Owners of cruising boats that anchor on 6 or 8 mm chain need an anchor swivel connector: a short link between anchor and chain whose two ends turn freely against each other. Without one, the chain twists as the boat swings, and the anchor comes up to the bow roller the wrong way round. The connector must run over the roller without catching and let the anchor roll upright.

Owners fit it and take it off aboard, with ordinary hand tools. It lives in salt water, sand and mud, and between trips it sits on the bow in full view, so it must stay bright. It takes steady pulls and snatches along the line of the chain. The swivel joint itself need never be opened, but it must never come apart. A rinse and fresh grease once a season is acceptable care.

It sells in the upper-middle price range: trust and finish count for more than the last saving, but it is a series product. Volume is 20,000 a year.

| Item | Target or limit |
|---|---|
| Working load, straight pull, no lasting bend | 625 kg (6.13 kN) |
| Breaking load, straight pull | at least 18 kN |
| Rotation | without limit, both ways |
| Overall length | at most 100 mm |
| Circle round the long axis that holds everything | at most 34 mm diameter |
| Mass | at most 260 g |
| Anchor shank | up to 14 mm thick, hole 10.5 mm or larger, up to 18 mm of metal between hole and end |
| Chain | short link to DIN 766: 6 mm (18.5 x 7.2 mm inside) and 8 mm (24 x 9.6 mm inside) |
| Fitting and removal | one common hand tool for both ends |

---

**What the pull asks of each piece**

1. **Rating.** The brief asks for 625 kg in a straight pull, which is 6.13 kN. The pull runs from link to chain pin, chain fork, swivel bolt, anchor fork, anchor pin and shank.

2. **Material.** Everything is 316 stainless steel, for salt water and a bright surface, and so that no two metals in it form a couple. The forks are cast CF8M, solution annealed, with a yield of about 205 MPa. Pins and bolt are cold-drawn wire of class A4-80, with a yield of 600 MPa.

**A slim body on one axis**

3. **Two forks in line, turning on an axial bolt.** A ring-and-shackle swivel stands out of the line and catches on the roller. A second hinge would relieve sideways pulls, but another fork as long as the chain fork adds 38 mm: 90 + 38 = 128 mm, against a limit of 100. The rating therefore covers straight pull only.

4. **Barrel 28 mm.** The anchor slot is 16 mm wide for a 14 mm shank, so the legs are 6 mm thick at the middle. Beside the pin hole a leg keeps about 39 mm², and 3065 / 39 = 79 MPa. A 24 mm barrel would keep about 12 mm², or 255 MPa, which is past yield. A barrel at the 34 mm limit would weigh roughly 230 x (34/28)² = 339 g.

5. **Slot depths.** The anchor pin lies 25.5 mm from its slot root, which leaves 20.7 mm clear for the shank's 18 mm. The chain pin leaves 9 mm clear for 8 mm wire. The chain gap is 10 mm, because every extra millimetre bends the chain pin more.

**A joint that turns under load and cannot come apart**

6. **The bolt's head sits in the anchor fork.** A 14.2 mm head passes a 16 mm slot but not a 10 mm one. It lies in a 14.5 mm counterbore, level with the slot root under load, so it takes no room from the shank. It bears on a step 5 mm thick.

7. **Plain thrust face, greased.** Contact runs from 11.24 to 13.8 mm diameter, about 50 mm², and 6130 / 50.3 = 122 MPa. That is too much for a plain plastic washer of this size. Bronze would corrode against so much stainless steel, and balls would suffer from sand. Steel on steel can gall if it runs dry, so an M4 hole opens beside the thrust face. Grease pressed in there comes out at the seam. A short screw plugs the hole.

8. **A 0.3 mm seam.** In a side pull the head pivots on its edge and the opposite rims meet, 20.4 mm away: 0.3 / 20.4 is 0.84 degrees. The bolt would bind between bore and counterbore at about 0.23 / 12.8, or 1.0 degree. The rims therefore meet first and take part of the moment. The bolt's 10.44 mm shank also sits 3.7 mm deep in a reamed 10.5 mm seat, which keeps bending off the thread.

9. **Thread for the pull, weld for the locking.** With dry friction of 0.3, the head can drag the bolt round with 0.3 x 6130 N x 6.26 mm = 11.5 N m, either way. Thread locker alone is a poor guard for a joint that holds the boat. The bolt's tip is TIG welded all round to the root of the chain slot. The 1 mm weld sees 11 500 / (5 x π x 10 x 1) = 73 MPa in shear, against about 118 MPa at yield. About 9 mm of M10 carries the pull: 6130 / 58 mm² = 106 MPa, still below yield where the weld has annealed the wire.

**Pins that an owner can undo**

10. **Chain pin, 7 mm.** The 6 mm link is 7.2 mm wide inside, so an 8 mm pin will not pass. With the link centred and supports 1 mm inside the ears, 6130 x 12 / 4 / 33.7 mm³ = 546 MPa. That needs cold-drawn wire. Supports at mid-bearing, 16.75 mm apart, would make it 762 MPa, past yield. A neck of 7.94 mm fits a reamed 8 mm hole in the near ear, and the M7 x 1 end screws into the far ear. Only 1.5 mm of thread shows in the gap. A shoulder at the far ear would need a thread smaller than M7, so there is none, and tightening is limited to 2.5 N m, which adds about 2500 / (0.2 x 7 x 38.5) = 46 MPa.

11. **Anchor pin, 9.5 mm.** It passes a 10.5 mm shank hole with 1 mm of play. With supports at the middle of its bearings, 22 mm apart, 6130 x 22 / 4 / 84 mm³ = 401 MPa. It enters through the far leg and its M8 x 1 end screws through the near one. A conical shoulder takes the 5 N m of tightening there. The countersunk head has 0.2 mm of play, so it stops the legs from spreading but cannot draw them onto the shank.

12. **Sunk heads, one key.** Both pin heads take a 5 mm hex key. The anchor pin's head is countersunk, and its rounded rim stands at most 0.5 mm out of the barrel. The chain pin's head sits in a recess and stands 0.7 mm proud of the ear's crown, about 1 mm at its rim.

**Making 20,000 a year**

- **Forks:** investment cast with their slots, then machined. The anchor slot alone removes 69% of the round section, which is wasteful to mill from bar. The slots run straight through so that the wax leaves a two-part die. Edges and roots are rounded, and the joint faces need stock for facing. Bores, seats and threads are machined, then the forks are polished and passivated.
- **Swivel bolt:** cold headed from wire and slotted, with a rolled thread. Its 9 mm neck gives the thread room to run out.
- **Chain pin:** cold headed with its socket, thread rolled.
- **Anchor pin:** cold headed with its socket. The shoulder, relief and thread are turned, and a 3 mm socket is broached in the tip, so a key also fits that end.
- **Side screw:** bought, M4 x 5, A4, ultra-low head.

**Closing the joint, then fitting the pins**

1. Degrease all pieces. Pass the bolt between the long legs and through the bore.
2. Hold the bolt by its slot and screw on the chain fork until the forks nip a 0.3 mm shim.
3. Weld the bolt's tip, pull out the shim and passivate.
4. Press in grease until it shows at the seam. Fit the side screw and turn the forks both ways.
5. Fit both pins. The owner later sets them with removable thread locker. Alone, that is as poor a guard here as on the bolt, so before release each pin also needs a positive lock that calls for no second tool.

**Check against the brief**

| Target | Verdict |
|---|---|
| Working load 625 kg | Not shown. By calculation the worst piece, the chain pin, reaches 546 of 600 MPa with supports 1 mm inside the ears, but 762 MPa at mid-bearing, and tightening comes on top. It needs stronger wire, then a test |
| Breaking load 18 kN | Missed by calculation. The chain pin shears at its thread root at about 25 kN, but on a 12 mm span it folds at 4 x 800 x 57.2 / 12 = 15.3 kN. No thicker pin passes the link, so the wire must be stronger, and the breaking load tested |
| Rotation | Met: no stop either way. Friction under load is to be measured |
| Length 100 mm | Met: 90.1 mm |
| Circle 34 mm | Met: 30.7 mm, over the chain pin's head |
| Mass 260 g | Met: about 230 g |
| Anchor shank | Met with the shank in line: 16 mm gap, 9.5 mm pin, 20.7 mm clear. A tall shank with a square end can touch the slot root when it swings, so its height must be asked of the buyer |
| Chain, 6 and 8 mm | Met: 7 mm pin, 10 mm gap, 9 mm clear |
| One tool | To be checked once the pins have their locks. The pins themselves need only a 5 mm hex key |
| Price range | Not costed |
| Roller, anchor upright | To be tried on a bow |
| Bright in salt water | To be tested: 316 can corrode in the seam and threads |

Still open:

- The chain pin has the least margin. Even on the 12 mm span it starts to yield at about 6.7 kN, so a hard snatch, or a proof load of twice the rating, leaves it bent until its wire is stronger.
- The thrust face depends on its grease. Galling and wear are to be tested over a season on one greasing.
- Overtightening the chain pin draws the ears together. A plain hex key doesn't show 2.5 N m, so a way to limit it must be worked out before release.

What I don't accept:

- A sideways pull levers on the legs and the bolt: 1 kN at the chain pin puts 29 N m on the joint. The rating does not cover it, yet a boat that swings round a dug-in anchor pulls this way, and a broken fork sets its crew adrift: before release that pull must be measured, and the legs and bolt sized and tested for it. The mass limit leaves only about 30 g for that, so whether it is enough must still be checked.
- A pin held by thread locker alone can work loose and let the anchor go. An M6 cap screw for the same 5 mm key has a head 6 mm high, as much as an anchor leg is thick, and a wire round the leg would stand out where it runs over the roller. Still to be worked out is a lock that lies within the barrel, holds each pin at whatever angle it comes tight, and goes on and off by hand or with the 5 mm key. It must not weaken the chain pin where it bends.

Both needs are missed so far. The model doesn't have these changes yet: its pins still lack a positive lock, and its legs and bolt are still sized for a straight pull only.

design.py (build123d, millimetres) builds the pieces and their assembly, and ends with product, the parts list, where each made piece names the folder of its shop programs. Its other words: bodies: what moves as one, the first standing still; joins: how the copies of a body hold; joints: a tree, each at 0 in the pose drawn; stops: copies that meet at the end of a range; order: each copy with the way it comes from, and how far; show: about six seconds of the product at work; stands: false if it is held, hung or bolted down; comes_out: pulls right out; carries: the load of its use; yearly: how many are made in a year; spec: the ratings, loads, sizes and flows of such a product.

FILE: design.py
"""Anchor swivel for 6 to 8 mm chain, in stainless steel 316."""
from math import radians, tan

from build123d import *


BARREL_D = 28
RIM_R = 0.5
END_PLAY = 0.3  # the seam: in a side pull the rims of the forks meet before the bolt binds in its bore
TWIST = 12

# Anchor fork: the joint face is x = 0 and the legs point to -x
FORK_L = 51.5
ANCHOR_GAP = 16
ROOT_X, ROOT_R = -13, 2
LEG_EDGE_R, TIP_R = 1, 0.6
BEVEL_L, BEVEL_H, BEVEL_R = 4, 1.2, 3  # eases both crowns of the root
ANCHOR_PIN_X, SIDE_SCREW_X = -38.5, -8
COUNTERBORE_D = 14.5
BORE_D, BORE_CHAMFER = 10.6, 0.3
STEP = 5  # the wall that carries the bolt's head
PIN_HOLE_D, PIN_MOUTH_D = 9.6, 10.6  # in the far leg
PIN_RECESS_D, PIN_RECESS_Y = 12, 13.3  # countersink in the far leg
PIN_SEAT_Y, PIN_SEAT_ANGLE = -8.2, 118  # cone in the near leg, which leads the pin in and takes its shoulder
SCREW_RECESS_D, SCREW_SEAT_Y = 8.4, -12.5
SCREW_MOUTH_D = 4.5

# Chain fork: the joint face is x = 0 and the ears point to +x
# Sections: x, half width, half height, fullness of the corners (0.552 is a circle)
BASE_ROW = (0, BARREL_D / 2, BARREL_D / 2, 0.552)
WAIST_ROW = (15, 11.5, 10, 0.68)
EAR_ROWS = [(17.5, 11.8, 9.4, 0.74), (20, 12.7, 8.8, 0.83), (22.5, 13.4, 8.4, 0.91), (25, 13.7, 8.1, 0.96),
            (27.5, 13.8, 8, 0.99), (30, 13.8, 8, 1), (32.5, 13.7, 7.8, 1), (34.8, 13.4, 7, 1),
            (36.7, 13, 5.4, 1), (37.9, 12.6, 3.3, 1), (38.3, 12.2, 1, 1)]
CHAIN_GAP = 10  # takes the wire of an 8 mm link to DIN 766, as does the room behind the pin
CHAIN_ROOT_X, CHAIN_ROOT_R = 16.5, 3
EAR_EDGE_R = 1
CHAIN_PIN_X = 29
CHAIN_HOLE_D = 8  # reamed, so that the near ear takes its half of the load
CHAIN_RECESS_D, CHAIN_SEAT_Y = 12, -10
CHAIN_MOUTH_D = 7.6  # lead-in of the far ear's thread
SEAT_D, SEAT_L, SEAT_CHAMFER = 10.5, 6.5, 0.3  # reamed mouth of the M10 hole, for the bolt's shank and its thread's run-out

# Swivel bolt: it has no shoulder. It is screwed in until the forks nip a shim as thick as the end play, and its tip is
# TIG welded all round to the root of the chain slot. The thread carries the pull, the weld only locks it
BOLT_D, BOLT_PITCH = 10, 1.5  # M10
BOLT_HEAD_D, BOLT_HEAD_H = COUNTERBORE_D - 0.3, -ROOT_X - STEP
BOLT_L, BOLT_THREAD_L = STEP + END_PLAY + CHAIN_ROOT_X, 11
SHANK_D, SHANK_L = SEAT_D - 0.06, 9  # runs in the anchor fork, and sits in the chain fork to keep bending off the thread
NECK_D, NECK_CONE_L = 9, 1  # where the rolled thread runs out
SLOT_W, SLOT_DEPTH, SLOT_ANGLE = 2, 1.5, 48
FILLET_R, EDGE_BREAK, WELD_BEVEL = 0.4, 0.2, 1

# Anchor pin: solid, put in through the far leg and screwed through the near one, where its end lies flush.
# It is tightened on its shoulder to 5 N m, with removable thread locker
ANCHOR_PIN_D = PIN_HOLE_D - 0.1
ANCHOR_THREAD_D, ANCHOR_PITCH = 8, 1  # M8 x 1
ANCHOR_THREAD_L, ANCHOR_RELIEF_D, ANCHOR_RELIEF_R = 3.8, 6.7, 0.4
ANCHOR_HEAD_D, ANCHOR_RIM_H, ANCHOR_HEAD_R = 11, 0.5, 0.3  # countersunk 90 degrees
HEAD_PLAY = 0.2  # the head keeps the legs from spreading, and never draws them together
ANCHOR_HEAD_Y = PIN_RECESS_Y - (PIN_RECESS_D - ANCHOR_HEAD_D) / 2 + HEAD_PLAY + ANCHOR_RIM_H
ANCHOR_PIN_L = ANCHOR_HEAD_Y + BARREL_D / 2
PIN_KEY, PIN_SOCKET_DEPTH = 5, 3  # the heads of both pins take a 5 mm hex key, ISO 2936
TIP_KEY, TIP_SOCKET_DEPTH = 3, 2.5  # the anchor pin's end takes a 3 mm hex key, ISO 2936
TIP_PILOT_D, TIP_PILOT_DEPTH = 3.1, 3
END_CHAMFER = 0.4
SOCKET_MOUTH = 1.3  # lead-in of a socket, in key sizes

# Chain pin: it spans the gap, so it is drawn up to 2.5 N m only, and set with removable thread locker
CHAIN_PIN_D, CHAIN_PITCH = 7, 1  # M7: passes the 7.2 mm inside a 6 mm link to DIN 766
CHAIN_PIN_L = 23.5  # ends just inside the far ear
CHAIN_THREAD_L = 10  # few turns show in the gap, to keep their root away from the link
CHAIN_NECK_D, CHAIN_NECK_L, CHAIN_CONE_L = CHAIN_HOLE_D - 0.06, -CHAIN_SEAT_Y - CHAIN_GAP / 2, 0.8
CHAIN_HEAD_D, CHAIN_HEAD_H, CHAIN_HEAD_R = 11, 4.5, 0.5

# Side screw: a stock M4 screw with an ultra-low head. It plugs the hole through which the bearing is greased after welding,
# and flushed and greased again in service: the hole opens beside the thrust face, and the grease comes out at the seam
SCREW_D, SCREW_PITCH, SCREW_L = 4, 0.7, 5
SCREW_HEAD_D, SCREW_HEAD_H, SCREW_HEAD_R = 8, 1.5, 0.4
SCREW_KEY, SCREW_SOCKET_DEPTH = 2.5, 1.7  # 2.5 mm hex key, ISO 2936

UP, DOWN = (Align.CENTER, Align.CENTER, Align.MIN), (Align.CENTER, Align.CENTER, Align.MAX)


def across(x, y, way):
    """A plane on the cross hole at x, facing +y or -y."""
    return Plane((x, y, 0), z_dir=(0, way, 0))


def hex_socket(key, depth):
    """The room of a hex socket with its lead-in, below z = 0."""
    mouth = SOCKET_MOUTH * key
    with BuildPart(mode=Mode.PRIVATE) as socket:
        with BuildSketch():
            RegularPolygon(key / 2, 6, major_radius=False)
        extrude(amount=-depth)
        Cone(0.4 * key, mouth / 2, mouth / 2 - 0.4 * key, align=DOWN)
    return socket.part


def anchor_casting():
    r = BARREL_D / 2
    with BuildPart() as fork:
        with BuildSketch(Plane.YZ):
            Circle(r)
        extrude(amount=-FORK_L)
        fillet(fork.edges().group_by(Axis.X)[-1], RIM_R)
        with BuildSketch():
            with Locations((ROOT_X - FORK_L / 2, 0)):
                RectangleRounded(FORK_L, ANCHOR_GAP, ROOT_R)
        extrude(amount=r, both=True, mode=Mode.SUBTRACT)
        with BuildSketch(Plane.XZ):
            Polygon((ROOT_X + BEVEL_L, r), (ROOT_X - BEVEL_L / 2, r), (ROOT_X - BEVEL_L / 2, r - 1.5 * BEVEL_H), align=None)
            mirror(about=Plane.XZ)
        extrude(amount=r, both=True, mode=Mode.SUBTRACT)
        fillet(fork.edges().filter_by(GeomType.ELLIPSE), BEVEL_R)
        fillet([e for e in fork.edges() if e.center().X <= ROOT_X + 0.01 and abs(e.center().Z) > r / 2], LEG_EDGE_R)
        fillet(fork.edges().group_by(Axis.X)[0], TIP_R)
    return fork.part


def make_anchor_fork():
    with BuildPart() as fork:
        add(anchor_casting())
        with Locations(Plane((-STEP, 0, 0), z_dir=(-1, 0, 0))):
            Cylinder(COUNTERBORE_D / 2, FORK_L, align=UP, mode=Mode.SUBTRACT)
            CounterSinkHole(BORE_D / 2, BORE_D / 2 + BORE_CHAMFER, counter_sink_angle=90)
        with Locations(across(ANCHOR_PIN_X, PIN_RECESS_Y, 1)):
            CounterSinkHole(PIN_HOLE_D / 2, PIN_RECESS_D / 2, PIN_RECESS_Y - PIN_SEAT_Y, 90)
        with Locations(across(ANCHOR_PIN_X, ANCHOR_GAP / 2, 1)):
            Cone(PIN_MOUTH_D / 2, PIN_HOLE_D / 2, (PIN_MOUTH_D - PIN_HOLE_D) / 2, align=UP, mode=Mode.SUBTRACT)
        with Locations(across(ANCHOR_PIN_X, PIN_SEAT_Y, 1)):
            CounterSinkHole(ANCHOR_THREAD_D / 2, PIN_HOLE_D / 2, BARREL_D / 2, PIN_SEAT_ANGLE)
        with Locations(across(SIDE_SCREW_X, SCREW_SEAT_Y, -1)):
            Cylinder(SCREW_RECESS_D / 2, BARREL_D, align=UP, mode=Mode.SUBTRACT)
            CounterSinkHole(SCREW_D / 2, SCREW_MOUTH_D / 2, -SCREW_SEAT_Y, 90)
    return fork.part


def chain_casting():
    cone_rows = [[a + (b - a) * k / 6 for a, b in zip(BASE_ROW, WAIST_ROW)] for k in range(7)]
    with BuildPart() as fork:
        for x, w, h, full in cone_rows + EAR_ROWS:
            with BuildSketch(Plane.YZ.offset(x)):
                with BuildLine():
                    for y, z in ((w, h), (-w, h), (-w, -h), (w, -h)):
                        Bezier((y, 0), (y, full * z), (full * y, z), (0, z))
                make_face()
        loft()
        fillet(fork.edges().group_by(Axis.X)[0], RIM_R)
        with BuildSketch():
            with Locations((CHAIN_ROOT_X + BARREL_D / 2, 0)):
                RectangleRounded(BARREL_D, CHAIN_GAP, CHAIN_ROOT_R)
        extrude(amount=BARREL_D, both=True, mode=Mode.SUBTRACT)
        slot = fork.edges().filter_by_position(Axis.Y, -CHAIN_GAP / 2 - 0.01, CHAIN_GAP / 2 + 0.01)
        fillet([e for e in slot if e.center().X > CHAIN_PIN_X or e.center().X > WAIST_ROW[0] and abs(e.center().Z) > 1], EAR_EDGE_R)
    return fork.part


def make_chain_fork():
    with BuildPart() as fork:
        add(chain_casting())
        with Locations(Plane((0, 0, 0), z_dir=(-1, 0, 0))):
            CounterSinkHole(SEAT_D / 2, SEAT_D / 2 + SEAT_CHAMFER, SEAT_L, 90)
            Hole(BOLT_D / 2, CHAIN_ROOT_X + BOLT_PITCH)
        with Locations(across(CHAIN_PIN_X, CHAIN_SEAT_Y, -1)):
            Hole(CHAIN_PIN_D / 2)
            Cylinder(CHAIN_HOLE_D / 2, -CHAIN_SEAT_Y, align=DOWN, mode=Mode.SUBTRACT)
            Cylinder(CHAIN_RECESS_D / 2, BARREL_D, align=UP, mode=Mode.SUBTRACT)
        with Locations(across(CHAIN_PIN_X, CHAIN_GAP / 2, -1)):
            Cone(0, CHAIN_MOUTH_D / 2, CHAIN_MOUTH_D / 2, align=DOWN, mode=Mode.SUBTRACT)
    return fork.part


def make_swivel_bolt():
    with BuildPart() as bolt:
        Cylinder(BOLT_HEAD_D / 2, BOLT_HEAD_H, align=UP)
        chamfer(bolt.edges().filter_by(GeomType.CIRCLE), EDGE_BREAK)
        Cylinder(SHANK_D / 2, SHANK_L, align=DOWN)
        fillet(bolt.edges().filter_by_position(Axis.Z, 0, 0).sort_by(SortBy.RADIUS)[0], FILLET_R)
        with Locations((0, 0, -SHANK_L)):
            Cone(NECK_D / 2, SHANK_D / 2, NECK_CONE_L, align=DOWN)
        with Locations((0, 0, -BOLT_L)):
            Cylinder(NECK_D / 2, BOLT_L - SHANK_L, align=UP)
            Cylinder(BOLT_D / 2, BOLT_THREAD_L, align=UP)
        chamfer(bolt.edges().group_by(Axis.Z)[0], WELD_BEVEL)
        with Locations((0, 0, BOLT_HEAD_H)):
            Box(2 * BOLT_HEAD_D, SLOT_W, SLOT_DEPTH, align=DOWN, mode=Mode.SUBTRACT)
    return bolt.part


def anchor_pin_end():
    """The corners of the pin's threaded end: radius, and distance from the tip. The last two are its shoulder."""
    thread_r, relief_r = ANCHOR_THREAD_D / 2, ANCHOR_RELIEF_D / 2
    shoulder = [(r, BARREL_D / 2 + PIN_SEAT_Y - (PIN_HOLE_D / 2 - r) / tan(radians(PIN_SEAT_ANGLE / 2))) for r in (relief_r, ANCHOR_PIN_D / 2)]
    return [(thread_r - END_CHAMFER, 0), (thread_r, END_CHAMFER), (thread_r, ANCHOR_THREAD_L),
            (relief_r, ANCHOR_THREAD_L + thread_r - relief_r), *shoulder]


def make_anchor_pin():
    r, head_r, rim = ANCHOR_PIN_D / 2, ANCHOR_HEAD_D / 2, ANCHOR_RIM_H
    with BuildPart() as pin:
        with BuildSketch(Plane.XZ) as profile:
            Polygon((0, 0), (0, -ANCHOR_PIN_L), *[(x, z - ANCHOR_PIN_L) for x, z in anchor_pin_end()],
                    (r, r - head_r - rim), (head_r, -rim), (head_r, 0), align=None)
            fillet(profile.vertices().group_by(Axis.X)[1], ANCHOR_RELIEF_R)
        revolve(axis=Axis.Z)
        fillet(pin.edges().group_by(Axis.Z)[-1], ANCHOR_HEAD_R)
        add(hex_socket(PIN_KEY, PIN_SOCKET_DEPTH), mode=Mode.SUBTRACT)
        with Locations(Plane((0, 0, -ANCHOR_PIN_L), z_dir=(0, 0, -1))):
            Hole(TIP_PILOT_D / 2, TIP_PILOT_DEPTH)
            add(hex_socket(TIP_KEY, TIP_SOCKET_DEPTH), mode=Mode.SUBTRACT)
    return pin.part


def socket_screw(d, length, head_d, head_h, head_r, key, socket_depth):
    with BuildPart() as screw:
        Cylinder(head_d / 2, head_h, align=UP)
        fillet(screw.edges().group_by(Axis.Z)[-1], head_r)
        Cylinder(d / 2, length, align=DOWN)
        chamfer(screw.edges().group_by(Axis.Z)[0], END_CHAMFER)
        add(Pos(0, 0, head_h) * hex_socket(key, socket_depth), mode=Mode.SUBTRACT)
    return screw.part


def make_chain_pin():
    with BuildPart() as pin:
        add(socket_screw(CHAIN_PIN_D, CHAIN_PIN_L, CHAIN_HEAD_D, CHAIN_HEAD_H, CHAIN_HEAD_R, PIN_KEY, PIN_SOCKET_DEPTH))
        with Locations((0, 0, -CHAIN_NECK_L)):
            Cylinder(CHAIN_NECK_D / 2, CHAIN_NECK_L, align=UP)
            Cone(CHAIN_PIN_D / 2, CHAIN_NECK_D / 2, CHAIN_CONE_L, align=DOWN)
    return pin.part


def make_side_screw():
    return socket_screw(SCREW_D, SCREW_L, SCREW_HEAD_D, SCREW_HEAD_H, SCREW_HEAD_R, SCREW_KEY, SCREW_SOCKET_DEPTH)


AXIS_Z = BARREL_D / 2
ANCHOR = Pos(0, 0, AXIS_Z)
CHAIN = ANCHOR * Pos(END_PLAY, 0, 0) * Rot(TWIST, 0, 0)

if __name__ == "__main__":
    assembly = Compound(children=[
        ANCHOR * make_anchor_fork(),  # Anchor fork-1
        CHAIN * make_chain_fork(),  # Chain fork-1
        ANCHOR * Pos(-STEP, 0, 0) * Rot(SLOT_ANGLE, 0, 0) * Rot(0, -90, 0) * make_swivel_bolt(),  # Swivel bolt-1
        ANCHOR * Pos(SIDE_SCREW_X, SCREW_SEAT_Y, 0) * Rot(90, 0, 0) * make_side_screw(),  # Side screw-1
        ANCHOR * Pos(ANCHOR_PIN_X, ANCHOR_HEAD_Y, 0) * Rot(-90, 0, 0) * make_anchor_pin(),  # Anchor pin-1
        CHAIN * Pos(CHAIN_PIN_X, CHAIN_SEAT_Y, 0) * Rot(90, 0, 0) * make_chain_pin(),  # Chain pin-1
    ])

# The forks are CF8M, solution annealed; bolt and pins are cold-drawn wire of class A4-80 (yield 600 MPa)
MATERIAL = "stainless steel 316"
BRIGHT = "polished stainless steel"
WORKING_LOAD = 6130  # N: 625 kg, in a straight pull
CHAIN_PIN_WAY = Vector(0, -1, 0).rotate(Axis.X, TWIST)
PIN_OUT = 360 * 28  # a pin leaves its thread after 5 or 9 turns, and is then pulled straight out


def thread(male, d, pitch, start, end):
    return {"male": male, "d": d, "pitch": pitch, "from": start, "to": end}


def made(folder, *threads):
    return {"folder": folder, "material": MATERIAL, "finish": BRIGHT, "threads": threads}


product = {
    "name": "Anchor swivel for 6 to 8 mm chain",
    "yearly": 20000,
    "pieces": {
        "Anchor fork": made("anchor_fork", thread(False, SCREW_D, SCREW_PITCH, [SIDE_SCREW_X, SCREW_SEAT_Y, 0], [SIDE_SCREW_X, -COUNTERBORE_D / 2, 0]),
                            thread(False, ANCHOR_THREAD_D, ANCHOR_PITCH, [ANCHOR_PIN_X, PIN_SEAT_Y, 0], [ANCHOR_PIN_X, -BARREL_D / 2, 0])),
        "Chain fork": made("chain_fork", thread(False, BOLT_D, BOLT_PITCH, [SEAT_L, 0, 0], [CHAIN_ROOT_X, 0, 0]),
                           thread(False, CHAIN_PIN_D, CHAIN_PITCH, [CHAIN_PIN_X, CHAIN_GAP / 2, 0], [CHAIN_PIN_X, BARREL_D / 2, 0])),
        "Swivel bolt": made("swivel_bolt", thread(True, BOLT_D, BOLT_PITCH, [0, 0, BOLT_THREAD_L - BOLT_L], [0, 0, -BOLT_L])),
        "Anchor pin": made("anchor_pin", thread(True, ANCHOR_THREAD_D, ANCHOR_PITCH, [0, 0, ANCHOR_THREAD_L - ANCHOR_PIN_L], [0, 0, -ANCHOR_PIN_L])),
        "Chain pin": made("chain_pin", thread(True, CHAIN_PIN_D, CHAIN_PITCH, [0, 0, CHAIN_THREAD_L - CHAIN_PIN_L], [0, 0, -CHAIN_PIN_L])),
        "Side screw": {"bought": f"ultra-low head hex socket screw M{SCREW_D}x{SCREW_L}, A4", "material": MATERIAL, "finish": BRIGHT,
                       "threads": [thread(True, SCREW_D, SCREW_PITCH, [0, 0, 0], [0, 0, -SCREW_L])]},
    },
    "bodies": {"anchor side": ["Anchor fork-1", "Side screw-1"], "chain side": ["Chain fork-1", "Swivel bolt-1"],
               "chain pin": ["Chain pin-1"], "anchor pin": ["Anchor pin-1"]},
    "joins": [["Swivel bolt-1", "Chain fork-1", "weld"]],  # TIG, flush in the bevel of the bolt's tip
    "joints": [{"name": "swivel", "type": "hinge", "on": "anchor side", "moves": "chain side", "at": [0, 0, AXIS_Z], "axis": [1, 0, 0]},
               {"name": "chain pin out", "type": "screw", "on": "chain side", "moves": "chain pin", "at": [END_PLAY + CHAIN_PIN_X, 0, AXIS_Z],
                "axis": CHAIN_PIN_WAY, "pitch": CHAIN_PITCH, "range": [0, PIN_OUT], "comes_out": True},
               {"name": "anchor pin out", "type": "screw", "on": "anchor side", "moves": "anchor pin", "at": [ANCHOR_PIN_X, 0, AXIS_Z],
                "axis": [0, 1, 0], "pitch": ANCHOR_PITCH, "range": [0, PIN_OUT], "comes_out": True}],
    "stops": [{"joint": "anchor pin out", "at": 0, "between": ["Anchor pin-1", "Anchor fork-1"]}],
    "order": [{"put": ["Anchor fork-1"]},
              {"put": ["Swivel bolt-1"], "from": [-1, 0, 0], "travel": 70},
              {"put": ["Chain fork-1"], "from": [1, 0, 0], "travel": 25},  # screwed on, welded, passivated and greased
              {"put": ["Side screw-1"], "from": [0, -1, 0], "travel": 15},
              {"put": ["Anchor pin-1"], "from": [0, 1, 0], "travel": 30},
              {"put": ["Chain pin-1"], "from": CHAIN_PIN_WAY, "travel": 30}],
    "show": [{"move": {"anchor pin out": PIN_OUT, "chain pin out": PIN_OUT}, "seconds": 1.6},
             {"move": {"anchor pin out": 0, "chain pin out": 0}, "seconds": 1.6},
             {"move": {"swivel": 360}, "seconds": 2.8}],
    "stands": False,  # it hangs between anchor and chain
    "carries": [{"on": ["Chain pin-1"], "newtons": WORKING_LOAD, "way": [1, 0, 0]},
                {"on": ["Anchor pin-1"], "newtons": WORKING_LOAD, "way": [-1, 0, 0]}],
    "spec": {"size": [90, None, BARREL_D], "grams": 230},
}
